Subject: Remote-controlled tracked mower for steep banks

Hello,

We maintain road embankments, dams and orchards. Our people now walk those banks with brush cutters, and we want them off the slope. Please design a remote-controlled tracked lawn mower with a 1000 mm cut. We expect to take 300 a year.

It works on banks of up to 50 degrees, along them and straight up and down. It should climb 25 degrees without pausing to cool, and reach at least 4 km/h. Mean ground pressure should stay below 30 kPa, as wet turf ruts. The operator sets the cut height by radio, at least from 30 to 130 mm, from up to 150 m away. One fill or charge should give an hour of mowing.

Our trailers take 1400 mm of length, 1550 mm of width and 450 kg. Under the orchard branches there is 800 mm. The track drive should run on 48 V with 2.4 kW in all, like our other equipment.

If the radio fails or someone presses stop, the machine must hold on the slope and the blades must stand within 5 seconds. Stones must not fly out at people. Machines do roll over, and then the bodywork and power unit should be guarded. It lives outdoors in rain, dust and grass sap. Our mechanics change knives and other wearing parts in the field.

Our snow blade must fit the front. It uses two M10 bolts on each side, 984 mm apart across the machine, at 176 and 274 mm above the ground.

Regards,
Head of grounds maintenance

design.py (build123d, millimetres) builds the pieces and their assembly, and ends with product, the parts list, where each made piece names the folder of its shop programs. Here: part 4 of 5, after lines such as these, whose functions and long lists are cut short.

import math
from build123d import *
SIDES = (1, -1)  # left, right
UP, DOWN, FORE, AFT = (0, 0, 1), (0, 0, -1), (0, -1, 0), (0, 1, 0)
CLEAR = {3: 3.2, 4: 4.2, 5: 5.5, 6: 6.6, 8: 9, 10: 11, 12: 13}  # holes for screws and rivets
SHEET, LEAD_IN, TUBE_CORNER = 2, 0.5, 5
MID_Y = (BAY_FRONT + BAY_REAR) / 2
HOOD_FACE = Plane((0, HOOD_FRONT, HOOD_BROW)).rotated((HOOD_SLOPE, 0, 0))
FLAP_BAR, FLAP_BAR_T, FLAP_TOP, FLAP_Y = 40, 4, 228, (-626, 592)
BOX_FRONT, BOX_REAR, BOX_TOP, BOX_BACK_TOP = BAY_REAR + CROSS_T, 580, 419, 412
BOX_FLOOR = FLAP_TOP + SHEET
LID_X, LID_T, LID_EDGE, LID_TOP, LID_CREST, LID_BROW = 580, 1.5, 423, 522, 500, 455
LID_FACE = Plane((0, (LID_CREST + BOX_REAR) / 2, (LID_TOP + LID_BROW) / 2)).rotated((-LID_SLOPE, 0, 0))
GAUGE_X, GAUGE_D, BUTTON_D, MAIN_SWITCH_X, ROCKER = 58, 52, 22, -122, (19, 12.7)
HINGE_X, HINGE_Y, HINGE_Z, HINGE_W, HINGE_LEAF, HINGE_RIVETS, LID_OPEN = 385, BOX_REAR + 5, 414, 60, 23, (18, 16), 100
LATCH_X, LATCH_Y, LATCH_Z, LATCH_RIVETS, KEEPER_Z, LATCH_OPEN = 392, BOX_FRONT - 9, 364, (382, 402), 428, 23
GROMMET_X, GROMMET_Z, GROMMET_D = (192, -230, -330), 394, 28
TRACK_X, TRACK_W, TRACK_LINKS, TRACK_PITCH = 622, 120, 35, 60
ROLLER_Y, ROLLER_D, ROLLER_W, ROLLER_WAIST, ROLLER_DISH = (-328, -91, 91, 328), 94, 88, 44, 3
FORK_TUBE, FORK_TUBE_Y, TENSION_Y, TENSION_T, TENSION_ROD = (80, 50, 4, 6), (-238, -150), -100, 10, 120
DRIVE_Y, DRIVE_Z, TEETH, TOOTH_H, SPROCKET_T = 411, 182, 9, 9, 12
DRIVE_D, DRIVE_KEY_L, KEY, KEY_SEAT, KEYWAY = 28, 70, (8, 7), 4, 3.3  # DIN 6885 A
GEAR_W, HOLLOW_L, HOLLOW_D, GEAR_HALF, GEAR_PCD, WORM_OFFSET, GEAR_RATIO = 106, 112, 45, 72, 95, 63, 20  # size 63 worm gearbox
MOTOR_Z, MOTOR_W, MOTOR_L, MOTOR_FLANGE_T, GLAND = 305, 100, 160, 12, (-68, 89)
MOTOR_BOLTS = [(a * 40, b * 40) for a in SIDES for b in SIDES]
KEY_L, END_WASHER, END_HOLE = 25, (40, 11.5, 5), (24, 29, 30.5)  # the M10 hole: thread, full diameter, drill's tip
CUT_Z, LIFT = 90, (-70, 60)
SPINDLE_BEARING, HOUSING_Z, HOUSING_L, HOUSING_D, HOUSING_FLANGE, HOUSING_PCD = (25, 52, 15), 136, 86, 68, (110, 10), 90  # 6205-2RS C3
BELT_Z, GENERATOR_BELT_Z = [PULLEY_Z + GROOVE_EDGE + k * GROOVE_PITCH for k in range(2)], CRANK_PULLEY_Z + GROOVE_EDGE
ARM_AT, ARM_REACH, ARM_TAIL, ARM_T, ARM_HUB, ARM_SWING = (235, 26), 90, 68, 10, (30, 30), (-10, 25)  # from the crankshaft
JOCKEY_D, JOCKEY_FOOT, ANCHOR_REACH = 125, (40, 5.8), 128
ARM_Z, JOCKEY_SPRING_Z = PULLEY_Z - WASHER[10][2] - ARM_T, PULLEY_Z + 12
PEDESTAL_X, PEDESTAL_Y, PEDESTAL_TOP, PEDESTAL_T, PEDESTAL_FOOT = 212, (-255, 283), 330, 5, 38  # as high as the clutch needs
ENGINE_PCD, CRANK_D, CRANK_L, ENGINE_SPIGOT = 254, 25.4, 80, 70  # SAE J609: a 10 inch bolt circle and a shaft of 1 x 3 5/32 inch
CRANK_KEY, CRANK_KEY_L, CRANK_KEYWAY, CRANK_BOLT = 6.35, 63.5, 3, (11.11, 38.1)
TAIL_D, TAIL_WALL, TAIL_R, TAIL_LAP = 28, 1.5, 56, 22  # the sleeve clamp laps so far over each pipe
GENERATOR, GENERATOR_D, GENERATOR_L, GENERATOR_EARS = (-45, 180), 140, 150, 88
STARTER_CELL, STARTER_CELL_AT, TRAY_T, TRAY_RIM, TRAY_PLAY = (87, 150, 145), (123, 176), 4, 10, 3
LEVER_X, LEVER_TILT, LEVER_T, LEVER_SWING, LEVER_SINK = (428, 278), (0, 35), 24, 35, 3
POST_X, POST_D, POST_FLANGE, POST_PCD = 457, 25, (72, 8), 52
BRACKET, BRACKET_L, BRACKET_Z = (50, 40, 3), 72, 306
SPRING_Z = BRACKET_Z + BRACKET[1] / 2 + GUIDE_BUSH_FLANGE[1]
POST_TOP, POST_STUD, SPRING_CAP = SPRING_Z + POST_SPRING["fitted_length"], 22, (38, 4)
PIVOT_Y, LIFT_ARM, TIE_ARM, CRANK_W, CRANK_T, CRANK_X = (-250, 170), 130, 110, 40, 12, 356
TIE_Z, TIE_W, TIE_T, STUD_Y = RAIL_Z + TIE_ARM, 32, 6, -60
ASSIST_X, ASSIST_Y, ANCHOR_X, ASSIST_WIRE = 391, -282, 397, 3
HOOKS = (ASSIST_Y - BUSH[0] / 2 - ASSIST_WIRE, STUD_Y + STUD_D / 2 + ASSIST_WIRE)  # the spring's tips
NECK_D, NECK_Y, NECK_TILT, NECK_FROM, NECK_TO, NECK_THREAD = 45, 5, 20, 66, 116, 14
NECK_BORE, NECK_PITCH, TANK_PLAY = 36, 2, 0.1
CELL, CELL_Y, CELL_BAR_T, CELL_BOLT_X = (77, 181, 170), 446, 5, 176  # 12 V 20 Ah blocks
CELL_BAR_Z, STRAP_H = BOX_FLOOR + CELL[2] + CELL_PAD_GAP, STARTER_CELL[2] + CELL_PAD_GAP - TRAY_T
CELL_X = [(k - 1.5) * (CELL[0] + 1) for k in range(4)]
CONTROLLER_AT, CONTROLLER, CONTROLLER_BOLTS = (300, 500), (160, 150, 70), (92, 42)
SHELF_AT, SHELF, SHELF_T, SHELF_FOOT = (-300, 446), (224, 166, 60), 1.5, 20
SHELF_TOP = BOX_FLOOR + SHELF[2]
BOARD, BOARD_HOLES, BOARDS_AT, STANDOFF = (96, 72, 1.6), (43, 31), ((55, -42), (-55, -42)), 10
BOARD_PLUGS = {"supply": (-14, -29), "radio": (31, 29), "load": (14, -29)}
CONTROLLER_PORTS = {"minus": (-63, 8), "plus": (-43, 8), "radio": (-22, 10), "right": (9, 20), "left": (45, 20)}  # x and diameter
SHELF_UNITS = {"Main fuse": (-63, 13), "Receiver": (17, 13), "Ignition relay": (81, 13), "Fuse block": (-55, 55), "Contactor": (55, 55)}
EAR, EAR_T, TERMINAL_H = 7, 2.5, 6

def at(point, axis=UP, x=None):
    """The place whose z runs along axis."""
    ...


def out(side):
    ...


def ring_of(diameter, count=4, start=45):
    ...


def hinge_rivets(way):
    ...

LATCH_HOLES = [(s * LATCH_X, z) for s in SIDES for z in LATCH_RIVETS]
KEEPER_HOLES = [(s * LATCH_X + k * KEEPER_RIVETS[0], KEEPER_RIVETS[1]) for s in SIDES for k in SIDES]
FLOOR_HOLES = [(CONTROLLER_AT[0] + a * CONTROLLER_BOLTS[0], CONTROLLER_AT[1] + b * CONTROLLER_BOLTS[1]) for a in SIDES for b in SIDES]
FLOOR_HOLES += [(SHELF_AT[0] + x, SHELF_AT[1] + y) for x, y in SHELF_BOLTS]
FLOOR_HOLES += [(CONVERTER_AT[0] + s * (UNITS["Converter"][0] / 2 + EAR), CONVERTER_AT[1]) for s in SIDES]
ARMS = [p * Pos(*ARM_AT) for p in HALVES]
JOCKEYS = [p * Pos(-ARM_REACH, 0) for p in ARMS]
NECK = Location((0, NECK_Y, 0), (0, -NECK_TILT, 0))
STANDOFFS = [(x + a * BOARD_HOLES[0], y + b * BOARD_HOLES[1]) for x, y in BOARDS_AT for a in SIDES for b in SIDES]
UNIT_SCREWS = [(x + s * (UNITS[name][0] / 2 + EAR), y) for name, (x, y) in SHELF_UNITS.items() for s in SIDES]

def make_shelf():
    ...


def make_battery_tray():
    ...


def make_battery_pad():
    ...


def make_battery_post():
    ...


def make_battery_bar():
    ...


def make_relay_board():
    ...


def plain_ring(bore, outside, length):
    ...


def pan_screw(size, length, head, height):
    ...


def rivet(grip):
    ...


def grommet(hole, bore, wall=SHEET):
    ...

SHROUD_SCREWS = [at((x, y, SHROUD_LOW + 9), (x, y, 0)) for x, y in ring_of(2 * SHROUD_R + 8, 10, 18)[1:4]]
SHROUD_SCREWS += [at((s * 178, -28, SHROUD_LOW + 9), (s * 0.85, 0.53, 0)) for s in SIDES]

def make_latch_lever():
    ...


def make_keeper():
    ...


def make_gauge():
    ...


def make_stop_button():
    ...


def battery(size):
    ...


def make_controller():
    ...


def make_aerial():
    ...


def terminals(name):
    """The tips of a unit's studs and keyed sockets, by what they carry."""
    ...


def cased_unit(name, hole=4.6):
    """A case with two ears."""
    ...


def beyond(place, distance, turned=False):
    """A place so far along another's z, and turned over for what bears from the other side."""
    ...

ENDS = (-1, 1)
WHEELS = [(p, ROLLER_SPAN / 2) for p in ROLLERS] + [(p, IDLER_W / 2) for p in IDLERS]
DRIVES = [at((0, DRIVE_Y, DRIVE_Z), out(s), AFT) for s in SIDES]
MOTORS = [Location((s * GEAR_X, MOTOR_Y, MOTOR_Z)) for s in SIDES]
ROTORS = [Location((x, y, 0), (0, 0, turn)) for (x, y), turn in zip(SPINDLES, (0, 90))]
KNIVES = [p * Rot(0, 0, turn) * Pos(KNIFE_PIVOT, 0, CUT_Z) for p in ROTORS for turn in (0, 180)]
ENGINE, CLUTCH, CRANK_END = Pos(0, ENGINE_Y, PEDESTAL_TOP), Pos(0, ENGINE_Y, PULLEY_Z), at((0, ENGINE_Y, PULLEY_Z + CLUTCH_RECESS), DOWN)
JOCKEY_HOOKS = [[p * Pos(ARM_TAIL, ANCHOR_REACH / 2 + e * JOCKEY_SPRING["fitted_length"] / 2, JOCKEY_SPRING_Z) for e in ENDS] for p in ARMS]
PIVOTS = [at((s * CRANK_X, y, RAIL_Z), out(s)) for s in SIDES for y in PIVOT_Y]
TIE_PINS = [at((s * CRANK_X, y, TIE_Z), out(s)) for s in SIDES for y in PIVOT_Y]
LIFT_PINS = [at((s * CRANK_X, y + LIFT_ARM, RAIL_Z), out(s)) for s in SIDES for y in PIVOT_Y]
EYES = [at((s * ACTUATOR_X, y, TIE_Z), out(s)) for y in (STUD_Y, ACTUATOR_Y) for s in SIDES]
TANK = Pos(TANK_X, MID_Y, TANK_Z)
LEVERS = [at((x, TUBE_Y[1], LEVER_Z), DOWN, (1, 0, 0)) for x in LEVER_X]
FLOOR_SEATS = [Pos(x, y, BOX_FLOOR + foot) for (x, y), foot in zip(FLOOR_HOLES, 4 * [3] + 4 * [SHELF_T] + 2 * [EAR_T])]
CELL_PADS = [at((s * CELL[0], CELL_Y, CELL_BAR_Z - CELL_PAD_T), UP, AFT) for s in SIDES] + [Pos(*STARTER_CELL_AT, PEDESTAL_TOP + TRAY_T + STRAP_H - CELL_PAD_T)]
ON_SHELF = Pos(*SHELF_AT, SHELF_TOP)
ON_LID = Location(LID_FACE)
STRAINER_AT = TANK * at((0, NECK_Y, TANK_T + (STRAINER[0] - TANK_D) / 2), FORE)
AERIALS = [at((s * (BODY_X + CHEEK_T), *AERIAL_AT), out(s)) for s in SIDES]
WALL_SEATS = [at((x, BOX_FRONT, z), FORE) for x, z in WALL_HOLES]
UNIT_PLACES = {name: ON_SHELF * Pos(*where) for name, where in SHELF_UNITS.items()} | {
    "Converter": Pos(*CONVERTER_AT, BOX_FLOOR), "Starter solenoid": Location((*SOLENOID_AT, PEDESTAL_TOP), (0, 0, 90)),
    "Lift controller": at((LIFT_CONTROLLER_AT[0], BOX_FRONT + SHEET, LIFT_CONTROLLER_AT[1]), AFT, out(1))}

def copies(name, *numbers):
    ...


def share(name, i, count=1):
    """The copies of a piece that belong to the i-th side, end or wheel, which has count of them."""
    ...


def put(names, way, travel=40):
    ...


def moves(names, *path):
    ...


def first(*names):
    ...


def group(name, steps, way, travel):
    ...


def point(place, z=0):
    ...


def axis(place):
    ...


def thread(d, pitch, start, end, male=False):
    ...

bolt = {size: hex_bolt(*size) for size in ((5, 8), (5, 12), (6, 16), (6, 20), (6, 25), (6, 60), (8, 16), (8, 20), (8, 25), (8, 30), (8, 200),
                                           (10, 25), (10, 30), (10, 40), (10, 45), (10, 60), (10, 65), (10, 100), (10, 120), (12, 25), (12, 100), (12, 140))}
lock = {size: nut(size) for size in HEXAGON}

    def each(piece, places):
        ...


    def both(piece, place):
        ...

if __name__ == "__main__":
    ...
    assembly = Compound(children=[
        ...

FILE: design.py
        *both(make_latch_lever(), lambda s: Pos(s * LATCH_X, LATCH_Y, LATCH_Z)),  # Latch lever
        *both(make_keeper(), lambda s: Pos(s * LATCH_X, BOX_FRONT, KEEPER_Z)),  # Keeper
        *each(rivet(2 + SHEET), [at((x, BOX_REAR + 2, z), AFT) for x, z in hinge_rivets(-1)] + [at((x, BOX_FRONT - 2, z), FORE) for x, z in LATCH_HOLES]),  # Box rivet
        *each(rivet(2 + LID_T), [at((x, BOX_REAR + 2, z), AFT) for x, z in hinge_rivets(1)] + [at((x, BOX_FRONT - 2, z), FORE) for x, z in KEEPER_HOLES]),  # Lid rivet
        *both(make_gauge(), lambda s: ON_LID * Pos(s * GAUGE_X, 0)),  # Gauge
        *both(plain_ring(GAUGE_D, GAUGE_D + 10, 8), lambda s: beyond(ON_LID * Pos(s * GAUGE_X, 0), -LID_T, True)),  # Gauge nut
        ON_LID * make_stop_button(),  # Stop button-1
        beyond(ON_LID, -LID_T, True) * plain_ring(BUTTON_D, BUTTON_D + 8, 6),  # Stop button nut-1

        *each(grommet(GROMMET_D, GROMMET_D - 5), [at((x, BOX_FRONT, GROMMET_Z), FORE) for x in GROMMET_X]),  # Grommet
        Pos(0, CELL_Y, BOX_FLOOR) * make_battery_tray(),  # Battery tray-1
        *each(battery(CELL), [Pos(x, CELL_Y, BOX_FLOOR) for x in CELL_X]),  # Battery
        *each(make_battery_pad(), CELL_PADS),  # Battery pad
        *both(make_battery_post(), lambda s: Pos(s * CELL_BOLT_X, CELL_Y, BOX_FLOOR)),  # Battery post
        Pos(0, CELL_Y, CELL_BAR_Z) * make_battery_bar(),  # Battery bar-1
        *both(bolt[8, 200], lambda s: Pos(s * CELL_BOLT_X, CELL_Y, CELL_BAR_Z + CELL_BAR_T)),  # Battery bolt
        *both(lock[8], lambda s: at((s * CELL_BOLT_X, CELL_Y, FLAP_TOP), DOWN)),  # Battery nut
        Pos(*CONTROLLER_AT, BOX_FLOOR) * make_controller(),  # Motor controller-1
        UNIT_PLACES["Converter"] * cased_unit("Converter", CLEAR[5]),  # Converter-1
        UNIT_PLACES["Lift controller"] * cased_unit("Lift controller", CLEAR[5]),  # Lift controller-1
        *each(bolt[5, 12], WALL_SEATS),  # Wall bolt
        *each(lock[5], [beyond(p, -SHEET - EAR_T, True) for p in WALL_SEATS]),  # Wall nut
        Pos(*SHELF_AT, BOX_FLOOR) * make_shelf(),  # Shelf-1
        *each(bolt[5, 12], FLOOR_SEATS),  # Floor bolt
        *each(lock[5], [at((x, y, FLAP_TOP), DOWN) for x, y in FLOOR_HOLES]),  # Floor nut
        *each(plain_ring(3, 4.2, STANDOFF), [ON_SHELF * Pos(x, y, -SHELF_T) for x, y in STANDOFFS]),  # Standoff
        *each(make_relay_board(), [ON_SHELF * Pos(x, y, STANDOFF - SHELF_T) for x, y in BOARDS_AT]),  # Relay board
        *each(pan_screw(3, 6, 5.6, 2.4), [ON_SHELF * Pos(x, y, STANDOFF - SHELF_T + BOARD[2]) for x, y in STANDOFFS]),  # Board screw
        UNIT_PLACES["Main fuse"] * cased_unit("Main fuse"),  # Main fuse-1
        UNIT_PLACES["Receiver"] * cased_unit("Receiver"),  # Receiver-1
        *each(make_aerial(), AERIALS),  # Aerial
        UNIT_PLACES["Ignition relay"] * cased_unit("Ignition relay"),  # Ignition relay-1
        UNIT_PLACES["Fuse block"] * cased_unit("Fuse block"),  # Fuse block-1
        UNIT_PLACES["Contactor"] * cased_unit("Contactor"),  # Contactor-1
        *each(pan_screw(4.2, 9.5, 8, 3.4), [ON_SHELF * Pos(x, y, EAR_T) for x, y in UNIT_SCREWS]),  # Unit screw
    ])

    RED, GOLD, BLACK, STEEL = "#d3172f paint", "#b5a05a zinc steel", "#1d1f22 plastic", "mild steel S235"

    def made(name, material, finish, **more):
        return {name: {"folder": name.lower().replace(" ", "_").replace("-", "_"), "material": material, "finish": finish, **more}}

    def bought(name, what, finish, material, grams, **more):
        return {name: {"bought": what, "finish": finish, "material": material, "grams": grams, **more}}

    def tapped(points, d, pitch, depth, z=0):
        return [thread(d, pitch, (x, y, z), (x, y, z + depth)) for x, y in points]

    ENGINE_NAME = "petrol motor: V-twin engine 764 cc 19.9 kW 3600 rpm, vertical shaft, electric start"
    GEARBOX_NAME = f"worm gearbox size {WORM_OFFSET}, ratio {GEAR_RATIO}:1, hollow output {DRIVE_D}"
    MOTOR_NAME = "brushless motor 48 V 1200 W, 5.7 N m up to 2000 rpm, full power to 3000 rpm, with Hall encoder and spring brake 8 N m"
    ACTUATOR_NAME = "linear actuator 48 V 40 W 2000 N, stroke 110, self-locking lead screw, Hall encoder and limit switches"
    CLUTCH_NAME = "electromagnetic clutch-brake 12 V 50 W, 140 N m, brake 12 N m, bore 1 inch, two SPA grooves of 125"
    GENERATOR_NAME = "generator 56 V 5 kW with rectifier, regulator and pulley"
    CAST, ZINC, RACE = "aluminium A380", "zinc steel", "bearing steel 100Cr6"
    pieces = {}
    for name in ("Cross plate", "Cross wing", "Front beam", "Side rail", "Track plate", "Front cheek", "Exhaust cheek", "Rear cheek", "Rear end plate", "Hitch plate", "Post bracket", "Rail lug", "Arch", "Leg A", "Leg B",
                 "Leg return", "Bumper", "Front tube", "Rear tube", "Flap bar", "Clamp strip", "Track beam", "Fork tube", "Tension lug", "Fork leg", "Track guide", "Deck", "Deck wall", "Deck lug",
                 "Nose wall", "Curtain strip", "Tank foot", "Pick-up pipe", "Battery bar", "Front end plate", "Beam pad", "Fork block", "Battery tray"):
        pieces |= made(name, STEEL, RED)
    for name in ("Hood", "Front panel", "Rear box", "Lid", "Lid end", "Generator cover", "Belt guard", "Tank shell", "Tank end"):
        pieces |= made(name, "steel DC01", RED)
    for name in ("Post flange", "Battery post", "Lift crank", "Tie bar", "Front tank bracket", "Rear tank bracket", "Jockey arm", "Arm hub"):
        pieces |= made(name, STEEL, GOLD)
    for name in ("Roller sleeve", "Idler sleeve", "Wheel spacer", "Guide spacer", "End washer", "Bearing spacer", "Pulley spacer", "Spring cap", "Pin sleeve", "Eye sleeve", "Jockey post"):
        pieces |= made(name, "free-cutting steel 11SMnPb30", GOLD)
    for name in ("Roller", "Idler", "Spindle housing", "Stud spacer"):
        pieces |= made(name, "steel C45", GOLD)

    for name in ("Drive shaft", "Sprocket hub", "Sprocket", "Spindle", "Knife bush"):
        pieces |= made(name, "steel C45", "blackened steel")
    for name in ("Spindle pulley", "Crank pulley"):
        pieces |= made(name, "cast iron", "blackened steel")
    pieces |= (made("Tank neck", STEEL, RED, threads=[thread(NECK_D, NECK_PITCH, (0, 0, NECK_TO - NECK_FROM), (0, 0, NECK_TO - NECK_FROM - NECK_THREAD - 2), True)])
               | made("Post", "structural steel S355", GOLD)
               | made("Pivot boss", "structural steel S355", RED)
               | made("Pedestal", STEEL, "#1d1f22 paint")
               | made("Tail pipe", STEEL, "#26272a paint")
               | made("Battery strap", "steel DC01", "#1d1f22 paint")
               | made("Starter tray", STEEL, "#1d1f22 paint")
               | made("Knife carrier", "structural steel S355", "black paint")
               | made("Knife", "wear steel 450 HB", "blackened steel")
               | made("Guide bush", "phosphor bronze", "bronze")
               | made("Post spring", "spring steel", GOLD)
               | made("Assist spring", "spring steel", RED)
               | made("Jockey spring", "spring steel", RED)
               | made("Curtain", "rubber EPDM", "#3a3a38 rubber")
               | made("Flap", "rubber EPDM", "#3a3a38 rubber")
               | made("Battery pad", "foam", "black rubber")
               | made("Shelf", "galvanised steel DX51D", ZINC)
               | made("Relay board", "FR4", "green"))
    # Bolts are of class 8.8, those of the knives and carriers 10.9. Those in tapped holes are set with medium thread lock; the tension nuts lock the rod in the fork and in the lug.
    standard = {
        "ISO4017 M5x8": ["Cover bolt", "Solenoid bolt"], "ISO4017 M5x12": ["Floor bolt", "Strap bolt", "Wall bolt"], "ISO4017 M6x16": ["Guard bolt", "Lamp bolt"], "ISO4017 M6x20": ["Post bolt"],
        "ISO4017 M6x25": ["Flap bolt", "Curtain bolt"], "ISO4017 M6x60": ["Lever bolt"], "ISO4017 M8x16": ["Hitch bolt", "Housing bolt"],
        "ISO4017 M8x20": ["Pedestal bolt", "Sprocket bolt", "Tank bolt", "Gearbox bolt"], "ISO4017 M8x25": ["Bracket bolt"], "ISO4017 M8x30": ["Flap end bolt"], "ISO4017 M8x200": ["Battery bolt"],
        "ISO4762 M8x20": ["Motor bolt"], "ISO4017 M10x25": ["End bolt", "Carrier bolt", "Engine bolt"], "ISO4017 M10x30": ["Pin bolt", "Peg bolt"], "ISO4017 M10x40": ["Tie bolt"],
        "ISO4017 M10x45": ["Lug bolt"], "ISO4017 M10x60": ["Jockey bolt", "Arm bolt"], "ISO4017 M10x65": ["Anchor bolt", "Stay bolt"],
        "ISO4017 M10x100": ["Pivot bolt", "Stud bolt"], "ISO4017 M10x120": ["Guide bolt"], "ISO4017 M12x25": ["Beam bolt"], "ISO10642 M12x40": ["Knife bolt"],
        f"ROD M12x{TENSION_ROD}": ["Tension rod"], "ISO4032 M12": ["Tension nut"], "ISO7040 M5": ["Floor nut", "Wall nut"],
        "ISO7040 M6": ["Flap nut", "Post nut", "Lamp nut", "Lever nut", "Guard nut", "Curtain nut"], "ISO7040 M8": ["Flap end nut", "Pedestal nut", "Tank nut", "Battery nut", "Hitch nut"],
        "ISO7040 M10": ["Guide nut", "Jockey nut", "Pivot nut", "Tie nut", "Lug nut", "Generator nut"], "ISO7040 M12": ["Axle nut", "Knife nut", "Spring nut"],
        "ISO7089 M8": ["Flap end washer"], "ISO7089 M10": ["Guide washer", "Generator washer", "Pin washer", "Eye washer", "Jockey washer", "Peg washer"],
        "ISO7089 M12": ["Beam washer", "Axle washer"],
        "RIVET 4x4": ["Box rivet"], "RIVET 4x3.5": ["Lid rivet"], "SWITCH rocker": ["Rocker switch"],
        f"STANDOFF M3x{STANDOFF}": ["Standoff"], "ISO7045 M3x6": ["Board screw"], "TAPPING 4.2x9.5": ["Unit screw"]}
    pieces |= {name: {"bought": what} for what, names in standard.items() for name in names}
    for name in ("Hitch bolt", "Flap end bolt", "Flap end washer", "Axle washer", "Post bolt", "Pivot nut", "Lamp nut", "Spring nut", "Wall bolt"):
        pieces[name]["finish"] = GOLD
    pieces["Rocker switch"]["finish"] = "#8c1420 plastic"
    for name, length, threaded, grams in (("Roller bolt", 140, 36, 135), ("Idler bolt", 100, 30, 100)):  # both bearings sit on the plain shank
        pieces |= bought(name, f"hexagon bolt ISO 4014 M12x{length}", GOLD, "bolt steel 23MnB4", grams, threads=[thread(12, 1.75, (0, 0, threaded - length), (0, 0, -length), True)])
    pieces |= (bought("Track", f"rubber track {TRACK_W} x {TRACK_PITCH} x {TRACK_LINKS} with steel cords and core bars", "#2c2f33 rubber", "rubber NR", 8500)
               | bought("Worm gearbox", GEARBOX_NAME, "#1d1f22 paint", CAST, 3700,
                        threads=[thread(8, 1.25, (s * GEAR_W / 2, y, z), (s * (GEAR_W / 2 - 16), y, z)) for s in SIDES for y, z in ring_of(GEAR_PCD)]
                        + tapped([(x, WORM_OFFSET + y) for x, y in MOTOR_BOLTS], 8, 1.25, -MOTOR_FLANGE_T, MOTOR_Z - DRIVE_Z))
               | bought("Worm wheel", GEARBOX_NAME, "bronze", "phosphor bronze", 1700)
               | bought("Worm", GEARBOX_NAME, "steel", "case-hardening steel 16MnCr5", 800)
               | bought("Track motor", MOTOR_NAME, "#1d1f22 paint", CAST, 4900)
               | bought("Motor rotor", MOTOR_NAME, "steel", "steel C45", 2200)
               | bought("Motor brake", MOTOR_NAME, "#1d1f22 paint", STEEL, 1200)
               | bought("Wheel bearing outer", "ball bearing 6201-2RS", "steel", RACE, 26)
               | bought("Wheel bearing inner", "ball bearing 6201-2RS", "steel", RACE, 11)
               | bought("Spindle bearing outer", "ball bearing 6205-2RS C3", "steel", RACE, 88)
               | bought("Spindle bearing inner", "ball bearing 6205-2RS C3", "steel", RACE, 40)
               | bought("Shaft key", f"parallel key DIN 6885 A 8x7x{KEY_L}", "steel", "steel C45", 10)
               | bought("Drive key", f"parallel key DIN 6885 A 8x7x{DRIVE_KEY_L}", "steel", "steel C45", 30)
               | bought("Crank key", "parallel key 1/4 x 1/4 x 2 1/2 inch", "steel", "steel C45", 20)
               | bought("Clutch field", CLUTCH_NAME, ZINC, "steel DC01", 1500)
               | bought("Clutch rotor", CLUTCH_NAME, "steel", STEEL, 1500)
               | bought("Clutch pulley", CLUTCH_NAME, ZINC, STEEL, 1900)
               | bought("Crank bolt", "hexagon bolt 7/16-20 UNF x 1 1/2 inch, grade 8", ZINC, "bolt steel 23MnB4", 40, threads=[thread(CRANK_BOLT[0], 1.27, (0, 0, 0), (0, 0, -CRANK_BOLT[1]), True)])
               | bought("Generator bolt", "carriage bolt ISO 8678 M10x40", ZINC, "bolt steel 23MnB4", 36, threads=[thread(10, 1.5, (0, 0, -4), (0, 0, -40), True)])
               | bought("Jockey pulley", f"flat idler pulley {JOCKEY_D} with ball bearing", ZINC, "steel DC01", 620)
               | bought("Jockey race", f"flat idler pulley {JOCKEY_D} with ball bearing", "steel", RACE, 65)
               | bought("Blade belt", "V-belt SPA 982, wrapped, aramid cord", "black rubber", "rubber CR", 120)
               | bought("Generator belt", "V-belt XPA 832, cogged", "black rubber", "rubber CR", 95)
               | bought("Engine crankcase", ENGINE_NAME, "aluminium", CAST, 20500, threads=tapped(ring_of(ENGINE_PCD), 10, 1.5, 24))
               | bought("Crankshaft", ENGINE_NAME, "blackened steel", "ductile iron", 12000, threads=tapped([(0, 0)], CRANK_BOLT[0], 1.27, 26, -CRANK_L))
               | bought("Engine shroud", ENGINE_NAME, "#3b3f44 plastic", "PA6-GF30", 1400)
               | bought("Fan ring", ENGINE_NAME, "#e0404c plastic", "PA6-GF30", 90)
               | bought("Fan grille", ENGINE_NAME, "#2a2c30 plastic", "PA6-GF30", 110)
               | bought("Air box", ENGINE_NAME, "#3b3f44 plastic", "PA6-GF30", 900)
               | bought("Carburettor", ENGINE_NAME, "#2a2c30 paint", CAST, 1300)
               | bought("Fuel pump", ENGINE_NAME, BLACK, "PA6-GF30", 90)
               | bought("Pump bracket", ENGINE_NAME, ZINC, "steel DC01", 110)
               | bought("Shroud screw", ENGINE_NAME, "chrome", "bolt steel 23MnB4", 3)
               | bought("Lifting eye", ENGINE_NAME, ZINC, "steel DC01", 80)
               | bought("Starter motor", ENGINE_NAME, "#1d1f22 paint", "steel DC01", 2400)
               | bought("Oil filter", ENGINE_NAME, "#1d1f22 paint", "steel DC01", 220)
               | bought("Filler tube", ENGINE_NAME, BLACK, "PA6-GF30", 70)
               | bought("Dipstick", ENGINE_NAME, "#e8c440 plastic", "PA6-GF30", 40)
               | bought("Silencer", ENGINE_NAME, "#26272a paint", "steel DC01", 2800)
               | bought("Exhaust clamp", f"exhaust sleeve clamp {TAIL_D} with two screws", "stainless steel", "stainless steel 304", 100)
               | bought("Starter solenoid", "starter solenoid 12 V 200 A, coil 3 A", BLACK, "PBT-GF30 V0", 170)
               | bought("Generator", GENERATOR_NAME, "#26272a paint", CAST, 5200)
               | bought("Generator rotor", GENERATOR_NAME, "steel", "steel C45", 4000)
               | bought("Starter battery", "sealed lead-acid starter battery 12 V 12 Ah", BLACK, "ABS", 4500)
               | bought("Battery", "sealed lead-acid battery 12 V 20 Ah", BLACK, "ABS", 6200)
               | bought("Crank bush", f"plain bearing bush 16 x 20 x {CRANK_T}, ISO 2795", "bronze", "sintered bronze", 9)
               | bought("Pivot washer", "large washer ISO 7093 M10", ZINC, "steel C45", 12)
               | bought("Lift actuator", ACTUATOR_NAME, "#2a2c30 paint", CAST, 1500)
               | bought("Actuator rod", ACTUATOR_NAME, "chrome", "stainless steel 304", 350)
               | bought("Fuel cap", "fuel cap M45 x 2 with seal, vented through a rollover valve", "#2a2c30 plastic", "PA6", 60, threads=tapped([(0, 0)], NECK_D, NECK_PITCH, NECK_THREAD))
               | bought("Fuel filter", ENGINE_NAME, "#eee6d8 plastic", "PA6", 20)
               | bought("Strainer", "weighted fuel strainer with 365 of soft pick-up hose 3.2 x 6.4", "brass", "brass C360", 45)
               | bought("Hose clamp", "fuel hose clamp 11 to 13", ZINC, "steel DC01", 8)
               | bought("Lamp", "LED light bar 12 V 18 W, 7 inch", "#1d1f22 paint", "aluminium 6063-T6", 260)
               | bought("Lamp lens", "LED light bar 12 V 18 W, 7 inch", "#d8dde2 plastic", "PC", 15)
               | bought("Lamp grommet", "cable grommet 10", "black rubber", "rubber EPDM", 1)
               | bought("Clutch grommet", f"cable grommet 10 for a wall of {PEDESTAL_T}", "black rubber", "rubber EPDM", 1)
               | bought("Lid seal", f"EPDM sponge edge seal with steel clip core for sheet of {SHEET}, cut to length", "black rubber", "foam", 30)
               | bought("Grommet", f"cable grommet {GROMMET_D}", "black rubber", "rubber EPDM", 4)
               | bought("Lever case", "friction throttle lever with Bowden cable", "#3b3f44 plastic", "PA6-GF30", 80)
               | bought("Hand lever", "friction throttle lever with Bowden cable", "#e0404c plastic", "PA6-GF30", 30)
               | bought("Hinge", "butt hinge 60 with a stop at 100 degrees", GOLD, "steel DC01", 65)
               | bought("Hinge flap", "butt hinge 60 with a stop at 100 degrees", GOLD, "steel DC01", 40)
               | bought("Latch base", "over-centre toggle latch", "chrome", "stainless steel 304", 35)
               | bought("Latch lever", "over-centre toggle latch", "chrome", "stainless steel 304", 40)
               | bought("Keeper", "keeper for toggle latch", "chrome", "stainless steel 304", 15)
               | bought("Gauge", "panel gauge 52, volts and hours, 12 to 60 V 0.5 W", BLACK, "ABS", 80, inside="#c9d2d6 plastic", threads=[thread(GAUGE_D, 1.5, (0, 0, 0), (0, 0, -36), True)])
               | bought("Gauge nut", "ring nut M52 x 1.5", BLACK, "ABS", 8, threads=tapped([(0, 0)], GAUGE_D, 1.5, 8))
               | bought("Stop button", "mushroom stop button 22, twist to release, 60 V 10 A", "#1fae7a plastic", "PC", 50, threads=[thread(BUTTON_D, 1, (0, 0, 0), (0, 0, -45), True)])
               | bought("Stop button nut", "ring nut M22 x 1", BLACK, "PA6", 3, threads=tapped([(0, 0)], BUTTON_D, 1, 6))
               | bought("Motor controller", "twin brushless motor controller 48 V 2 x 60 A with fan, pulse inputs and brake outputs", "#c8c9c4 paint", "aluminium 6063-T6", 1700)
               | bought("Lift controller", "sealed synchronising controller for two Hall actuators, 48 V 2 x 3 A, with soft start, current limit, fuse and pulse input", BLACK, "ABS", 220)
               | bought("Main fuse", "covered fuse holder with fuse 125 A 80 V", BLACK, "PBT-GF30 V0", 110)
               | bought("Receiver", "programmable radio receiver 2.4 GHz, 8 channels, with tilt sensor and two aerial sockets, 5 V 0.3 W", BLACK, "ABS", 20)
               | bought("Aerial", "stub antenna 2.4 GHz with self-adhesive foot and coaxial lead", BLACK, "ABS", 20)
               | bought("Converter", "DC converter 48 V to 13.8 V 20 A with enable input", "aluminium", CAST, 290)
               | bought("Fuse block", "covered blade fuse block, 58 V. 48 V rail: 10 A (converter), 2 A (main switch, gauges); 12 V rail: 5 A (lamps), 10 A (stop circuit and boards)", BLACK, "PBT-GF30 V0", 90)
               | bought("Ignition relay", "changeover relay 12 V 30 A with suppressor, in its socket", BLACK, "PBT-GF30 V0", 50)
               | bought("Contactor", "contactor 48 V 150 A with stud covers, coil 12 V 5 W with suppressor", BLACK, "PBT-GF30 V0", 380))

    NAMES = ("left", "right")
    CRANKS = [f"{side} {end} crank" for side in NAMES for end in ("front", "rear")]
    WHEEL_NAMES = [f"{side} roller {k + 1}" for side in NAMES for k in range(len(ROLLER_Y))] + [f"{side} idler" for side in NAMES]
    WHEEL_COPIES = share("Roller", 0, 8) + share("Idler", 0, 2)
    ENGINE_PARTS = [c for name, piece in pieces.items() if piece.get("bought") == ENGINE_NAME for c in share(name, 0, len(SHROUD_SCREWS) if name == "Shroud screw" else 1)]
    FRONT_CHEEKS, X_AXIS = ("Exhaust cheek-1", "Front cheek-1"), out(1)

    def hinge(name, on, where, way=X_AXIS, **more):
        return {"name": name, "type": "hinge", "on": on, "moves": name, "at": list(where), "axis": list(way), **more}

    bodies = {"frame": ["Cross plate-1"], "deck": [
        "Deck-1", "Deck wall-1", "Nose wall-1", "Curtain-1", "Curtain strip-1", "Pedestal-1", "Generator belt-1", "Generator-1", "Starter battery-1", "Starter tray-1", "Battery strap-1", "Battery pad-3",
        "Generator cover-1", "Clutch field-1", "Clutch grommet-1", "Stay bolt-1", "Starter solenoid-1", "Tail pipe-1", "Exhaust clamp-1",
        *copies("End washer", 8, 9), *copies("Guide spacer", 17, 18, 19), *copies("Peg washer", 3, 4), *[name for name in ENGINE_PARTS if name != "Crankshaft-1"],
        *[c for name, count in {"Curtain bolt": 5, "Curtain nut": 5, "Deck lug": 4, "Spindle housing": 2, "Housing bolt": 8, "Spindle bearing outer": 4, "Blade belt": 2, "Jockey post": 2, "Arm bolt": 2,
                                "Anchor bolt": 2, "Jockey nut": 4, "Pedestal bolt": 8, "Pedestal nut": 8, "Engine bolt": 3, "Generator washer": 2, "Generator bolt": 2, "Generator nut": 2,
                                "Cover bolt": 4, "Strap bolt": 2, "Solenoid bolt": 2, "Belt guard": 2, "Guard bolt": 4, "Guard nut": 4, "Post": 2,
                                "Post flange": 2, "Post bolt": 8, "Post nut": 8, "Spring cap": 2, "Spring nut": 2}.items() for c in share(name, 0, count)]],
        "crankshaft": ["Crankshaft-1", "Crank pulley-1", "Crank key-1", "Clutch rotor-1", "End washer-7", "Crank bolt-1"],
        "blade clutch": ["Clutch pulley-1"],
        "generator": ["Generator rotor-1"],
        "lid": ["Lid-1", "Stop button-1", "Stop button nut-1", "Rocker switch-2", *share("Lid rivet", 0, 8), *[c for name in ("Lid end", "Hinge flap", "Keeper", "Gauge", "Gauge nut") for c in share(name, 0, 2)]]}
    joints = [
        {"name": "deck lift", "type": "slide", "on": "frame", "moves": "deck", "at": [POST_X, MID_Y, BRACKET_Z], "axis": list(UP), "range": list(LIFT)},
        hinge("crankshaft", "deck", point(ENGINE), UP),
        hinge("blade clutch", "crankshaft", point(CLUTCH), UP, holds_by=["Clutch pulley-1", "Clutch rotor-1"]),
        hinge("generator", "deck", (*GENERATOR, PEDESTAL_TOP), UP),
        hinge("lid", "frame", (0, HINGE_Y, HINGE_Z), out(-1), range=[0, LID_OPEN], after={f"{side} latch": LATCH_OPEN for side in NAMES})]
    couples = [{"follows": "generator", "drive": "crankshaft", "between": ["Generator rotor-1", "Crank pulley-1"], "belt": "Generator belt-1"}]
    stops = [{"joint": "lid", "at": 0, "between": ["Lid-1", "Rear cheek-1"]}, {"joint": "lid", "at": LID_OPEN, "between": ["Hinge flap-1", "Hinge-1"]}]
    loops, springs, joins = [], [], []
    drives = [{"joint": "deck lift", "by": ["Lift actuator-1", "Actuator rod-1"], "rated": 3300, "peak": 3380, "speed": 8, "brake": True},
              {"joint": "crankshaft", "by": ["Engine crankcase-1", "Crankshaft-1"], "rated": 53, "peak": 55, "speed": 3600 * 6}]

    for j, (name, copy, (place, _)) in enumerate(zip(WHEEL_NAMES, WHEEL_COPIES, WHEELS)):
        i = int(point(place)[0] < 0)
        bodies[name] = [copy, *share("Wheel bearing outer", j, 2)]
        joints.append(hinge(name, "frame", point(place)))
        couples.append({"follows": name, "drive": f"{NAMES[i]} sprocket", "between": [copy, f"Sprocket-{i + 1}"], "belt": f"Track-{i + 1}"})
        joins += [[ring, copy, "press"] for ring in share("Wheel bearing outer", j, 2)]

    for j, name in enumerate(CRANKS):
        bodies[name] = [c for piece in ("Lift crank", "Crank bush", "Pin sleeve", "Pin bolt", "Pin washer") for c in share(piece, j)] + [f"Arm hub-{j + 3}"] + share("Crank bush", j + 4, 2)
        joints.append(hinge(name, "frame", point(PIVOTS[j])))
        loops.append({"between": ["deck", name], "type": "slot", "at": point(LIFT_PINS[j]), "axis": list(X_AXIS), "along": list(AFT)})
        joins += [[f"Arm hub-{j + 3}", f"Lift crank-{j + 1}", "weld"], [f"Crank bush-{j + 1}", f"Lift crank-{j + 1}", "press"], *[[bush, f"Arm hub-{j + 3}", "press"] for bush in share("Crank bush", j + 4, 2)]]

    for j, place in enumerate(KNIVES):
        bodies[f"knife {j + 1}"] = [f"Knife-{j + 1}"]
        joints.append(hinge(f"knife {j + 1}", f"{NAMES[j // 2]} rotor", point(place), UP, slack=True))

    for i, (s, side) in enumerate(zip(SIDES, NAMES)):
        n = i + 1
        bodies[f"{side} sprocket"] = ([f"{piece}-{n}" for piece in ("Worm wheel", "Drive shaft", "Sprocket hub", "Sprocket")] + share("Sprocket bolt", i, 4)
                                      + [c for piece in ("Drive key", "End washer", "End bolt") for c in share(piece, i, 2)])
        bodies[f"{side} motor"] = [f"Motor rotor-{n}", f"Worm-{n}"]
        bodies[f"{side} rotor"] = ([f"{piece}-{n}" for piece in ("Spindle", "Bearing spacer", "Pulley spacer", "Shaft key", "Spindle pulley", "Knife carrier")] + share("Carrier bolt", i, 4)
                                   + [f"{piece}-{n + 4}" for piece in ("End washer", "End bolt")]
                                   + [c for piece in ("Spindle bearing inner", "Knife bush", "Knife bolt", "Knife nut") for c in share(piece, i, 2)])
        bodies[f"{side} arm"] = ([f"{piece}-{n}" for piece in ("Jockey arm", "Arm hub", "Jockey race", "Jockey bolt", "Peg bolt", "Peg washer")]
                                 + share("Jockey washer", i, 2) + share("Crank bush", i + 2, 2) + [f"Eye sleeve-{n + 6}"])
        bodies[f"{side} jockey"] = [f"Jockey pulley-{n}"]
        bodies[f"{side} tie"] = (share("Tie bar", i, 2) + share("Pin sleeve", i + 2, 2) + share("Tie bolt", i, 2) + share("Tie nut", i, 2) + [f"Pin sleeve-{n + 8}", f"Tie nut-{n + 4}"]
                                 + [f"{piece}-{n}" for piece in ("Stud spacer", "Eye sleeve", "Eye washer", "Stud bolt")])
        bodies[f"{side} actuator"] = [f"Lift actuator-{n}"]
        bodies[f"{side} ram"] = [f"Actuator rod-{n}"]
        bodies[f"{side} latch"] = [f"Latch lever-{n}"]
        lever = ("throttle", "choke")[i]
        bodies[lever] = [f"Hand lever-{n}"]
        joints += [
            hinge(f"{side} sprocket", "frame", point(DRIVES[i], TRACK_X)),
            hinge(f"{side} motor", "frame", point(MOTORS[i]), UP),
            hinge(f"{side} rotor", "deck", point(ROTORS[i], HOUSING_Z), UP),
            hinge(f"{side} arm", "deck", point(ARMS[i], ARM_Z), DOWN, range=[0, ARM_SWING[1]]),  # new belts hold it at 0; the slot leaves it 10 degrees more as they wear
            hinge(f"{side} jockey", f"{side} arm", point(JOCKEYS[i], BELT_Z[i]), UP),
            hinge(f"{side} tie", CRANKS[2 * i + 1], point(TIE_PINS[2 * i + 1])),
            hinge(f"{side} actuator", "frame", point(EYES[i + 2])),
            {"name": f"{side} ram", "type": "slide", "on": f"{side} actuator", "moves": f"{side} ram", "at": point(EYES[i]), "axis": list(FORE)},
            hinge(f"{side} latch", "frame", (s * LATCH_X, LATCH_Y, LATCH_Z), range=[0, LATCH_OPEN], holds_by=[f"Latch lever-{n}", f"Latch base-{n}"]),
            hinge(lever, "frame", point(LEVERS[i]), DOWN, range=[LEVER_TILT[i] - LEVER_SWING, LEVER_TILT[i] + LEVER_SWING], holds_by=[f"Hand lever-{n}", f"Lever case-{n}"])]
        loops += [{"between": [f"{side} tie", CRANKS[2 * i]], "at": point(TIE_PINS[2 * i]), "axis": list(X_AXIS)},
                  {"between": [f"{side} ram", f"{side} tie"], "at": point(EYES[i]), "axis": list(X_AXIS)}]
        couples += [{"follows": f"{side} motor", "drive": f"{side} sprocket", "ratio": GEAR_RATIO, "between": [f"Worm-{n}", f"Worm wheel-{n}"], "unit": True},
                    {"follows": f"{side} rotor", "drive": "crankshaft", "between": [f"Spindle pulley-{n}", "Clutch pulley-1"], "belt": f"Blade belt-{n}"},
                    {"follows": f"{side} jockey", "drive": "crankshaft", "between": [f"Jockey pulley-{n}", "Clutch pulley-1"], "belt": f"Blade belt-{n}", "crossed": True}]
        stops += [{"joint": f"{side} arm", "at": 0, "between": [f"Jockey pulley-{n}", f"Blade belt-{n}"]}, {"joint": f"{side} arm", "at": ARM_SWING[1], "between": [f"Jockey bolt-{n}", "Deck-1"]}]
        springs += [{"copy": f"Jockey spring-{n}", "from": [f"{side} arm", point(JOCKEY_HOOKS[i][0])], "to": ["deck", point(JOCKEY_HOOKS[i][1])]},
                    {"copy": f"Post spring-{n}", "from": ["frame", [s * POST_X, MID_Y, SPRING_Z]], "to": ["deck", [s * POST_X, MID_Y, POST_TOP]]},
                    {"copy": f"Assist spring-{n}", "from": ["frame", [s * ASSIST_X, HOOKS[0], TIE_Z]], "to": [f"{side} tie", [s * ASSIST_X, HOOKS[1], TIE_Z]]}]
        # 5.7 N m x 20 at 80 % climbs about 30 degrees without pause, up to 3.2 km/h; the controller gives twice that for a minute. Top speed is 4.9 km/h
        drives.append({"joint": f"{side} sprocket", "by": [f"Track motor-{n}", f"Motor rotor-{n}"], "rated": 91, "peak": 182, "speed": 3000 / GEAR_RATIO * 6, "brake": True})
        # MIG fillet welds
        welds = [(f"{piece}-{n}", other) for piece in ("Side rail", "Track plate") for other in (f"Cross wing-{n}", "Cross plate-1")]
        welds += [(FRONT_CHEEKS[i], other) for other in (f"Cross wing-{n}", "Front beam-1", f"Front end plate-{n}", "Front panel-1", "Hood-1", f"Leg return-{2 * n - 1}")]
        welds += [(f"Rear cheek-{n}", other) for other in ("Cross plate-1", f"Rear end plate-{n}", "Rear box-1", f"Leg return-{2 * n}")]
        welds += [(f"Track plate-{n}", f"{piece}-{n}") for piece in ("Front end plate", "Rear end plate")] + [(f"Hitch plate-{n}", f"Front end plate-{n}")]
        welds += [(f"Side rail-{n}", other) for other in [f"Post bracket-{n}", *share("Pivot boss", i, 2), *share("Rail lug", i, 2)]]
        welds += [(f"Arch-{n}", other) for other in (f"Leg A-{n}", f"Leg B-{n}", "Front tube-1", "Rear tube-1")]
        welds += [(f"Leg {hand}-{n}", f"{piece}-{ends[i]}") for hand, ends in (("A", (1, 4)), ("B", (2, 3))) for piece in ("Leg return", "Bumper")]
        welds += [(f"Track beam-{n}", other) for other in [f"Fork tube-{n}", f"Tension lug-{n}", *share("Beam pad", i, 2)]]
        welds += [(f"Fork block-{n}", other) for other in share("Fork leg", i, 2)]
        welds += [("Deck-1", other) for other in [("Nose wall-1", "Deck wall-1")[i], *share("Deck lug", i, 2)]]
        welds += [(f"Post-{n}", f"Post flange-{n}"), (f"Tank end-{n}", "Tank shell-1"), (f"Tank foot-{n}", f"Tank end-{n}"), (f"Arm hub-{n}", f"Jockey arm-{n}"), (f"Lid end-{n}", "Lid-1")]
        joins += [[a, b, "weld"] for a, b in welds]
        # The hinge's rivets are set through the fixed leaf and the box
        joins += [[f"Lamp lens-{n}", f"Lamp-{n}", "glue"], *[[c, f"Hinge-{n}", "stake"] for c in share("Box rivet", i, 2)]]
        joins += [[f"Guide bush-{n}", f"Post bracket-{n}", "press"], *[[bush, f"Arm hub-{n}", "press"] for bush in share("Crank bush", i + 2, 2)], [f"Aerial-{n}", f"Rear cheek-{n}", "glue"]]
    joins += [["Flap bar-1", "Front panel-1", "weld"], ["Flap bar-2", "Rear box-1", "weld"], ["Battery tray-1", "Rear box-1", "weld"], ["Tank neck-1", "Tank shell-1", "weld"], ["Pick-up pipe-1", "Tank shell-1", "weld"],
              *[[f"Battery pad-{n}", holder, "glue"] for n, holder in enumerate(("Battery bar-1", "Battery bar-1", "Battery strap-1"), 1)],
              ["Exhaust clamp-1", "Tail pipe-1", "clamp"], ["Exhaust clamp-1", "Silencer-1", "clamp"], ["Hose clamp-1", "Pick-up pipe-1", "clamp"], ["Lid seal-1", "Rear box-1", "clamp"],
              ["Starter battery-1", "Pedestal-1", "rests"], *[[c, "Rear box-1", "rests"] for c in share("Battery", 0, len(CELL_X))],  # in their trays, under the squeezed pads
              ["Rocker switch-1", "Hood-1", "snap"], ["Rocker switch-2", "Lid-1", "snap"], *[[c, "Shelf-1", "press"] for c in share("Standoff", 0, 8)]]

    def bearing(kind, number):
        return [f"{kind} bearing outer-{number}", f"{kind} bearing inner-{number}"]

    def wheel(j, s, way, travel):
        """A wheel with its bearings and sleeve, and what fixes it between two plates."""
        inside, axle = (f"Roller sleeve-{j + 1}", f"Roller bolt-{j + 1}") if j < 8 else (f"Idler sleeve-{j - 7}", f"Idler bolt-{j - 7}")
        steps = [first(WHEEL_COPIES[j]), put(bearing("Wheel", 2 * j + 1), out(s)), put([inside], out(-s), 90), put(bearing("Wheel", 2 * j + 2), out(-s)),
                 put([f"Wheel spacer-{2 * j + 1}"], out(s)), put([f"Wheel spacer-{2 * j + 2}"], out(-s))]
        return [*group(WHEEL_NAMES[j], steps, way, travel), put(share("Axle washer", j), out(s)), put([axle], out(s), 150), put(share("Axle nut", j), out(-s), 50)]

    def undercarriage(i, s):
        n = i + 1
        fork = [first(f"Fork block-{n}"), put([f"Fork leg-{2 * n - 1}"], out(1)), put([f"Fork leg-{2 * n}"], out(-1)), put([f"Tension rod-{n}"], AFT), put([f"Tension nut-{3 * n - 2}"], AFT, 120), put([f"Tension nut-{3 * n - 1}"], AFT, 70),
                *wheel(8 + i, s, FORE, 160)]
        steps = [first(f"Track beam-{n}"), put(share("Beam pad", i, 2), out(-s)), put([f"Fork tube-{n}", f"Tension lug-{n}"], UP),
                 *group(f"{NAMES[i]} fork", fork, FORE, 320), put([f"Tension nut-{3 * n}"], AFT, 60)]
        for j in range(4 * i, 4 * i + 4):
            steps += wheel(j, s, DOWN, 110)
        steps += [put(share("Track guide", i, 2), DOWN, 90), put(share("Guide spacer", i, 8), DOWN, 60), put(share("Guide bolt", i, 4), out(-s), 130),
                  put(share("Guide washer", i, 4), out(s)), put(share("Guide nut", i, 4), out(s))]
        return [{"group": f"{NAMES[i]} undercarriage", "steps": steps}, moves([f"@{NAMES[i]} undercarriage"], (0, -10, 0), (s * 160, 0, 0)), put(share("Beam washer", i, 4), out(-s)), put(share("Beam bolt", i, 4), out(-s))]

    def track_drive(i, s):
        n = i + 1
        gearmotor = [first(f"Worm gearbox-{n}", f"Worm wheel-{n}", f"Worm-{n}"), put([f"Track motor-{n}", f"Motor rotor-{n}", f"Motor brake-{n}"], UP), put(share("Motor bolt", i, 4), UP, 200)]
        shaft = [first(f"Drive shaft-{n}"), put(share("Drive key", i, 2), AFT)]
        sprocket = [first(f"Sprocket hub-{n}"), put([f"Sprocket-{n}"], out(-s), 90), put(share("Sprocket bolt", i, 4), out(-s), 90)]
        return [{"group": f"{NAMES[i]} gearmotor", "steps": gearmotor}, moves([f"@{NAMES[i]} gearmotor"], (-s * 5, 0, 0), (0, 0, 320)),
                put(share("Gearbox bolt", i, 4), out(s), 60), *group(f"{NAMES[i]} shaft", shaft, out(s), 130),
                put([f"End washer-{2 * n - 1}"], out(-s), 60), put([f"End bolt-{2 * n - 1}"], out(-s), 60), *group(f"{NAMES[i]} sprocket", sprocket, out(s), 110),
                put([f"End washer-{2 * n}"], out(s)), put([f"End bolt-{2 * n}"], out(s))]

    def spindle(i):
        n = i + 1
        steps = [first(f"Spindle housing-{n}"), put(bearing("Spindle", 2 * n), UP), put([f"Bearing spacer-{n}"], DOWN, 100), put(bearing("Spindle", 2 * n - 1), DOWN), put([f"Spindle-{n}"], DOWN, 140)]
        return [*group(f"{NAMES[i]} spindle", steps, DOWN, 180), put(share("Housing bolt", i, 4), UP), put([f"Pulley spacer-{n}"], UP), put([f"Shaft key-{n}"], (out(1), AFT)[i]),
                put([f"Spindle pulley-{n}"], UP), put([f"End washer-{n + 4}"], UP), put([f"End bolt-{n + 4}"], UP),
                *group(f"{NAMES[i]} post", [first(f"Post flange-{n}"), put([f"Post-{n}"], UP)], UP, 40)]

    def jockey(i):
        n = i + 1
        arm = [first(f"Jockey arm-{n}"), put([f"Arm hub-{n}"], UP), put([f"Crank bush-{2 * n + 3}"], DOWN), put([f"Crank bush-{2 * n + 4}"], UP), put([f"Jockey washer-{2 * n - 1}"], UP),
               put([f"Jockey pulley-{n}", f"Jockey race-{n}"], UP), put([f"Jockey washer-{2 * n}"], UP), put([f"Jockey bolt-{n}"], UP, 70)]
        return [put([f"Jockey post-{n}"], UP), *group(f"{NAMES[i]} arm", arm, UP, 70), put([f"End washer-{n + 7}"], UP), put([f"Arm bolt-{n}"], DOWN, 70), put([f"Jockey nut-{n}"], UP),
                put([f"Eye sleeve-{n + 6}", f"Guide spacer-{n + 16}"], UP), put([f"Jockey spring-{n}"], UP), put(copies("Peg washer", n, n + 2), UP),
                put([f"Peg bolt-{n}"], UP), put([f"Anchor bolt-{n}"], DOWN, 70), put([f"Jockey nut-{n + 2}"], UP)]

    def lift(i, s):
        steps = []
        for j in (2 * i, 2 * i + 1):
            inner, outer = share("Crank bush", j + 4, 2)
            steps += group(CRANKS[j], [first(f"Lift crank-{j + 1}"), put([f"Arm hub-{j + 3}"], out(s)), put([inner], out(-s)), put([outer, f"Crank bush-{j + 1}"], out(s))], out(-s), 60)
        return steps + [put(share("Pivot washer", i, 2), out(-s)), put(share("Pivot bolt", i, 2), out(-s), 110), put(share("Pivot nut", i, 2), out(s), 25)]

    def linkage(i, s):
        n, ties = i + 1, (2 * i + 5, 2 * i + 6)
        return [*[put(share(piece, i, 2), out(-s)) for piece in ("Pin sleeve", "Pin washer", "Pin bolt")],
                put(copies("Pin sleeve", *ties), out(-s)), put([f"Tie bar-{2 * n - 1}"], UP, 60), put([f"Tie bar-{2 * n}"], out(-s)),
                put(share("Tie bolt", i, 2), out(s), 40), put(share("Tie nut", i, 2), out(-s)), put([f"Pin sleeve-{n + 8}"], UP),
                *group(f"{NAMES[i]} spring", [first(f"Assist spring-{n}"), put([f"Stud spacer-{n}", f"Eye sleeve-{n + 4}"], out(s))], UP, 60),
                put([f"Eye washer-{n + 4}"], UP), put([f"Lug bolt-{n + 2}"], out(-s), 50), put([f"Lug nut-{n + 2}"], out(s)),
                put([f"Lift actuator-{n}", f"Actuator rod-{n}"], UP, 100), put(copies("Eye sleeve", n, n + 2), out(s)), put(copies("Eye washer", n, n + 2), out(s)),
                put([f"Stud bolt-{n}", f"Lug bolt-{n}"], out(s), 100), put([f"Tie nut-{n + 4}", f"Lug nut-{n}"], out(-s), 20)]

    def cutter(i, s):
        steps = [first(f"Knife carrier-{i + 1}"), *[put(share(piece, i, 2), DOWN) for piece in ("Knife", "Knife bush", "Knife bolt")], put(share("Knife nut", i, 2), UP)]
        return [*group(f"{NAMES[i]} cutter", steps, DOWN, 120), put(share("Carrier bolt", i, 4), DOWN, 100)]

    def roll_bar(i, s):
        n = i + 1
        steps = [first(f"Arch-{n}"), put([f"Leg A-{n}", f"Leg B-{n}"], DOWN), put(share("Leg return", i, 2), DOWN),
                 put([f"Bumper-{2 * n - 1}"], FORE), put([f"Bumper-{2 * n}"], AFT)]
        return group(f"{NAMES[i]} roll bar", steps, out(s), 220)

    def rail(i, s):
        return [{"group": f"{NAMES[i]} rail", "steps": [first(f"Side rail-{i + 1}"), put(share("Pivot boss", i, 2), out(-s), 80), put([f"Post bracket-{i + 1}"], out(s)), put(share("Rail lug", i, 2), UP)]},
                put([f"@{NAMES[i]} rail"], FORE, 40)]

    def sides(steps):
        return [step for i, s in enumerate(SIDES) for step in steps(i, s)]

    def every(name, count):
        return share(name, 0, count)

    ON_HOOD, OFF_LID, UNDER_LID = HOOD_FACE.z_dir, LID_FACE.z_dir, -LID_FACE.z_dir
    deck = [first("Deck-1"), put(["Nose wall-1"], FORE, 160), put(["Deck wall-1"], AFT), put(every("Deck lug", 4), UP), *spindle(0), *spindle(1), put(every("Post bolt", 8), UP), put(every("Post nut", 8), DOWN),
            *jockey(0), *jockey(1), put(["Curtain-1"], FORE), put(["Curtain strip-1"], FORE), put(every("Curtain bolt", 5), FORE), put(every("Curtain nut", 5), AFT)]
    power = [first("Pedestal-1"), put(["Clutch grommet-1"], UP), put(ENGINE_PARTS, UP, 100), put(every("Engine bolt", 3), DOWN), put(["Crank key-1"], out(1)), put(["Crank pulley-1"], DOWN, 90),
             put(["Starter solenoid-1"], out(-1), 80), put(every("Solenoid bolt", 2), UP, 20),
             put(["Generator-1", "Generator rotor-1"], UP, 60), put(every("Generator bolt", 2), DOWN, 50), put(every("Generator washer", 2), UP),
             put(every("Generator nut", 2), UP),
             {"put": ["Generator belt-1"], "in_place": "wound"},  # before the clutch, whose stay shuts the belt's way
             put(["Clutch field-1", "Clutch rotor-1", "Clutch pulley-1"], DOWN, 90), put(["End washer-7"], DOWN), put(["Crank bolt-1"], DOWN, 50), put(["Guide spacer-19"], DOWN, 60), put(["Stay bolt-1"], DOWN, 80),
             put(["Starter tray-1"], UP), put(["Starter battery-1"], UP),
             *group("starter clamp", [first("Battery strap-1"), put(["Battery pad-3"], DOWN)], UP, 150), put(every("Strap bolt", 2), UP)]
    tank = [first("Tank shell-1"), put(["Tank neck-1"], axis(NECK)), put(["Pick-up pipe-1"], UP, 160), put(["Tank end-1"], FORE), put(["Tank end-2"], AFT), put(["Tank foot-1"], FORE), put(["Tank foot-2"], AFT),
            moves(["Strainer-1"], Vector(point(TANK * NECK)) - STRAINER_AT.position, NECK.z_axis.direction * 150), put(["Hose clamp-1"], out(1), 20)]
    shelf = [first("Shelf-1"), put(every("Standoff", 8), DOWN), put(every("Relay board", 2), UP), put(every("Board screw", 8), UP), put([f"{name}-1" for name in SHELF_UNITS], UP), put(every("Unit screw", len(UNIT_SCREWS)), UP)]
    lid = [first("Lid-1"), put(every("Lid end", 2), DOWN, 130), put([*every("Gauge", 2), "Stop button-1", "Rocker switch-2"], OFF_LID, 60), put([*every("Gauge nut", 2), "Stop button nut-1"], UNDER_LID, 50),
           put(every("Keeper", 2), FORE), put(copies("Lid rivet", 5, 6, 7, 8), FORE)]
    # Tracks and belts are endless: a track is levered on with its idler slack, and a blade belt is passed under the clutch from the side, with its arm swung back
    order = [
        first("Cross plate-1"), *sides(rail), put(every("Cross wing", 2), FORE),

        *sides(lambda i, s: [put([FRONT_CHEEKS[i]], FORE), put([f"Rear cheek-{i + 1}"], AFT), put([f"Track plate-{i + 1}"], out(s)),
                             put([f"Front end plate-{i + 1}"], DOWN, 340), put([f"Hitch plate-{i + 1}"], FORE), put([f"Rear end plate-{i + 1}"], DOWN, 160)]),
        put(["Front beam-1"], FORE, 100), put(["Front panel-1"], FORE, 80), put(["Flap bar-1"], FORE, 60), put(["Hood-1"], UP, 120), *group("rear box", [first("Rear box-1"), put(["Battery tray-1"], UP, 200)], AFT, 260), put(["Flap bar-2"], DOWN, 60),
        *roll_bar(0, 1), put(["Front tube-1", "Rear tube-1"], out(-1)), *roll_bar(1, -1),
        put(every("Guide bush", 2), UP, 50), put(every("Hitch bolt", 4), FORE, 20), put(every("Hitch nut", 4), AFT, 20),
        *sides(track_drive), *sides(undercarriage), {"put": every("Track", 2), "in_place": "wound"},
        *sides(lift), *group("deck", deck, DOWN, 420), *group("power unit", power, UP, 520), {"put": every("Blade belt", 2), "in_place": "wound"},
        put(every("Pedestal bolt", 8), DOWN), put(share("Pedestal nut", 1, 4), UP, 500),
        *[moves(share("Pedestal nut", k, 2), (0, 0, 25), (e * 155, 0, 0), (0, 0, 500)) for k, e in enumerate(ENDS)],
        moves(every("Belt guard", 2), (0, 0, 75), (0, 140, 0), (0, 0, 450)), put(every("Guard bolt", 4), UP, 500), put(every("Guard nut", 4), DOWN),
        {"group": "tail pipe", "steps": [first("Tail pipe-1"), put(["Exhaust clamp-1"], out(-1), 30)]}, moves(["@tail pipe"], (TAIL_LAP + 12, 0, 0), (0, 0, 400)),
        put(["Generator cover-1"], UP, 260), put(every("Cover bolt", 4), UP),
        *sides(linkage), put(every("Post spring", 2), UP, 200), put(every("Spring cap", 2), UP), put(every("Spring nut", 2), UP),
        put(["Front tank bracket-1"], AFT), put(["Rear tank bracket-1"], FORE), put(copies("Bracket bolt", 1, 2), AFT, 30), put(copies("Bracket bolt", 3, 4), FORE, 30),
        put(copies("Tank nut", 1, 2), FORE, 20), moves(copies("Tank nut", 3, 4), (0, 18, 0), (0, 0, 160)), *group("tank", tank, out(-1), 200),
        put(every("Tank bolt", 4), DOWN, 30), put(copies("Tank nut", 5, 6, 7, 8), UP), put(["Fuel cap-1"], axis(NECK)),
        put(every("Grommet", 3), FORE, 15), *sides(lambda i, s: [put([f"Aerial-{i + 1}"], out(s), 20)]), put(["Motor controller-1", "Converter-1"], UP, 200),
        *group("shelf", shelf, UP, 200), put(every("Floor bolt", 10), UP, 220), put(every("Floor nut", 10), DOWN),
        put(["Lift controller-1"], UP, 80), put(every("Wall bolt", 2), FORE, 20), put(every("Wall nut", 2), AFT, 20),
        *[put([c], UP, 195) for c in every("Battery", 4)], put(every("Battery post", 2), UP, 195), *group("battery clamp", [first("Battery bar-1"), put(every("Battery pad", 2), DOWN)], UP, 60), put(every("Battery bolt", 2), UP, 200), put(every("Battery nut", 2), DOWN),
        put(["Latch base-1", "Latch lever-1"], FORE, 15), put(["Latch base-2", "Latch lever-2"], FORE, 15), put(copies("Box rivet", 5, 6, 7, 8), AFT, 15),
        put(["Lid seal-1"], UP, 20), {"group": "lid", "steps": lid}, moves(["@lid"], (0, 42, 0), (0, 0, 200)), put(["Hinge-1", "Hinge flap-1"], AFT), put(["Hinge-2", "Hinge flap-2"], AFT), put(every("Box rivet", 4) + every("Lid rivet", 4), AFT),
        put(every("Lamp grommet", 2), ON_HOOD, 25), *sides(lambda i, s: [put([f"Lever case-{i + 1}", f"Hand lever-{i + 1}"], DOWN), put([f"Lamp-{i + 1}", f"Lamp lens-{i + 1}"], ON_HOOD)]),
        put(every("Lever bolt", 2), UP, 75), put(every("Lever nut", 2), DOWN), put(["Rocker switch-1"], ON_HOOD, 25),
        moves(copies("Lamp bolt", 1, 4), ON_HOOD * -20, (0, 0, -100), (0, -150, 0)), moves(copies("Lamp bolt", 2, 3), ON_HOOD * -20, (0, 0, -480)), put(every("Lamp nut", 4), ON_HOOD, 25),
        *sides(cutter),
        *[step for i, e in enumerate(ENDS) for step in (
            put([f"Flap-{i + 1}"], (0, e, 0)), put([f"Clamp strip-{i + 1}"], (0, e, 0)), put(share("Flap end washer", i, 2), (0, e, 0)),
            put(share("Flap bolt", i, 5) + share("Flap end bolt", i, 2), (0, e, 0)), put(share("Flap nut", i, 5) + share("Flap end nut", i, 2), (0, -e, 0), 20))]]

    # Supply rails
    #   48 V, 125 A: four 12 V blocks in series, main fuse, contactor, motor controller, in 16 mm2; the generator (56 V, 5 kW) charges the pack through the main fuse.
    #   12 V, 20 A: the converter, fed from the main fuse through a 10 A fuse and turned on by the main switch at its enable input. It returns to the fuse block,
    #     which feeds the lamps (3 A) and the stop circuit (5 A).
    #   12 V, 200 A: the engine's own battery, through the solenoid to the starter. The engine's coil and regulator charge it through a lead to the
    #     solenoid's battery stud, with a 20 A fuse in line at that end.
    #   5 V, 0.3 A: from the motor controller to the receiver.
    # Receiver: its tilt sensor blocks a climb steeper than 35 degrees. Past 65 degrees any way it drops every channel, as on loss of the radio.
    # Track motors (30 A, 58 A peak), with their Hall encoders and brakes: motor controller, one conduit and socket each.
    # Lift actuators (1 A each, limited to 3): lift controller, on 48 V behind the contactor with its own fuse. It counts their Hall pulses, keeps the
    #   sides within 2 mm and goes to the height that the radio's knob asks for.
    # Each output of a relay board has a return pole of its own beside it.
    # Engine board: one output works the starter solenoid's coil, the other the ignition relay. At rest, as on loss of the radio, that relay grounds the
    #   magneto's stop wire, which also shuts the carburettor's solenoid; pulled in, it leaves the wire open, so that the wire never sees 12 V.
    # Clutch board: one output works the blade clutch (4 A). It reads the start channel too, and after a start or a loss of the radio leaves the clutch off
    #   until the blade switch has been off. Without current the brake stops both rotors in about 3 s.
    # Stop button: between the fuse block's 12 V rail and its ways to the contactor's coil and both boards, so it cuts the drives and the lift, lets the
    #   track brakes and the blade brake close, and stops the engine.
    BLACK_LEAD, RED_LEAD = "black rubber", "red rubber"
    LEFT, RIGHT = out(1), out(-1)
    IN_LID = -LID_FACE.z_dir

    def cable(d, finish, *route):
        return {"d": d, "finish": finish, "through": [[body, [round(v, 1) for v in where], [round(v, 3) for v in way]] for body, where, way in route]}

    def on(body, *stations):
        return [(body, where, way) for where, way in stations]

    def into(end):
        return (end[0], -Vector(end[1]))

    def over(d, finish, start, end, height):
        """From one terminal to another in the rear box."""
        a, b = Vector(start[0]) + Vector(start[1]) * 40, Vector(end[0]) + Vector(end[1]) * 40
        return cable(d, finish, *on("frame", start, (((a.X + b.X) / 2, (a.Y + b.Y) / 2, height), Vector(b.X - a.X, b.Y - a.Y).normalized()), into(end)))

    def terminal(name, what):
        """Like every terminal here: its tip, and the way in which a lead leaves it."""
        return (point(UNIT_PLACES[name] * Pos(terminals(name)[what])), axis(UNIT_PLACES[name]))

    def port(name):
        return ((CONTROLLER_AT[0] + CONTROLLER_PORTS[name][0], CONTROLLER_AT[1] + 15 - CONTROLLER[1] / 2, BOX_FLOOR + CONTROLLER[2] + 16), UP)

    def pad(board, name):
        x, y = (a + b + c for a, b, c in zip(SHELF_AT, BOARDS_AT[BOARDS.index(board)], BOARD_PLUGS[name]))
        return ((x, y, SHELF_TOP + STANDOFF - SHELF_T + BOARD[2]), UP)

    def pole(centre, size, floor, s):
        return ((centre[0] + s * (size[0] / 2 - 16), centre[1] + 16 - size[1] / 2, floor + size[2] + 6), UP)

    def on_engine(where):
        return point(ENGINE * Pos(where))

    def wall(k, dx=0, dz=0, way=FORE):
        """Through the k-th grommet."""
        return [((GROMMET_X[k] + dx, BOX_FRONT + 1 + e * way[1] * 5, GROMMET_Z + dz), way) for e in ENDS]

    def under_lid(x, depth):
        return ("lid", LID_FACE.from_local_coords((x, 0, -depth)), IN_LID)

    def from_lid(start, end, x):
        """With a loop for the hinge."""
        return cable(5, BLACK_LEAD, start, *on("frame", ((x + 20, 455, 440), (-0.2, -1, 0)), ((x - 30, 405, 446), RIGHT), ((end[0][0] + 10, 440, 425), (-0.4, 0.9, -0.1)), into(end)))

    def to_deck(d, start, dx, dz, *route):
        """From the shelf along the pedestal's right edge, with slack for the lift."""
        return cable(d, BLACK_LEAD, *on("frame", *start, *wall(1, dx, dz), ((dx - 250, 270, 420 + dz), (-0.2, -1, 0))), *on("deck", ((dx - 228, 130, PEDESTAL_TOP + 22 + dz), FORE), *route))

    def on_hood(x, up, rise, way):
        return (HOOD_FACE.from_local_coords((x, up, rise)), way)

    BOARDS = ("clutch", "engine")
    PACK = [[pole((x, CELL_Y), CELL, BOX_FLOOR, s) for s in ENDS] for x in CELL_X]
    STARTER_POLES = [pole(STARTER_CELL_AT, STARTER_CELL, PEDESTAL_TOP, s) for s in ENDS]
    cables = [cable(8, BLACK_LEAD, *on("frame", (Vector(a[1][0]) + (7, 0, -3), LEFT), (Vector(b[0][0]) + (-7, 0, -3), LEFT))) for a, b in zip(PACK, PACK[1:])]
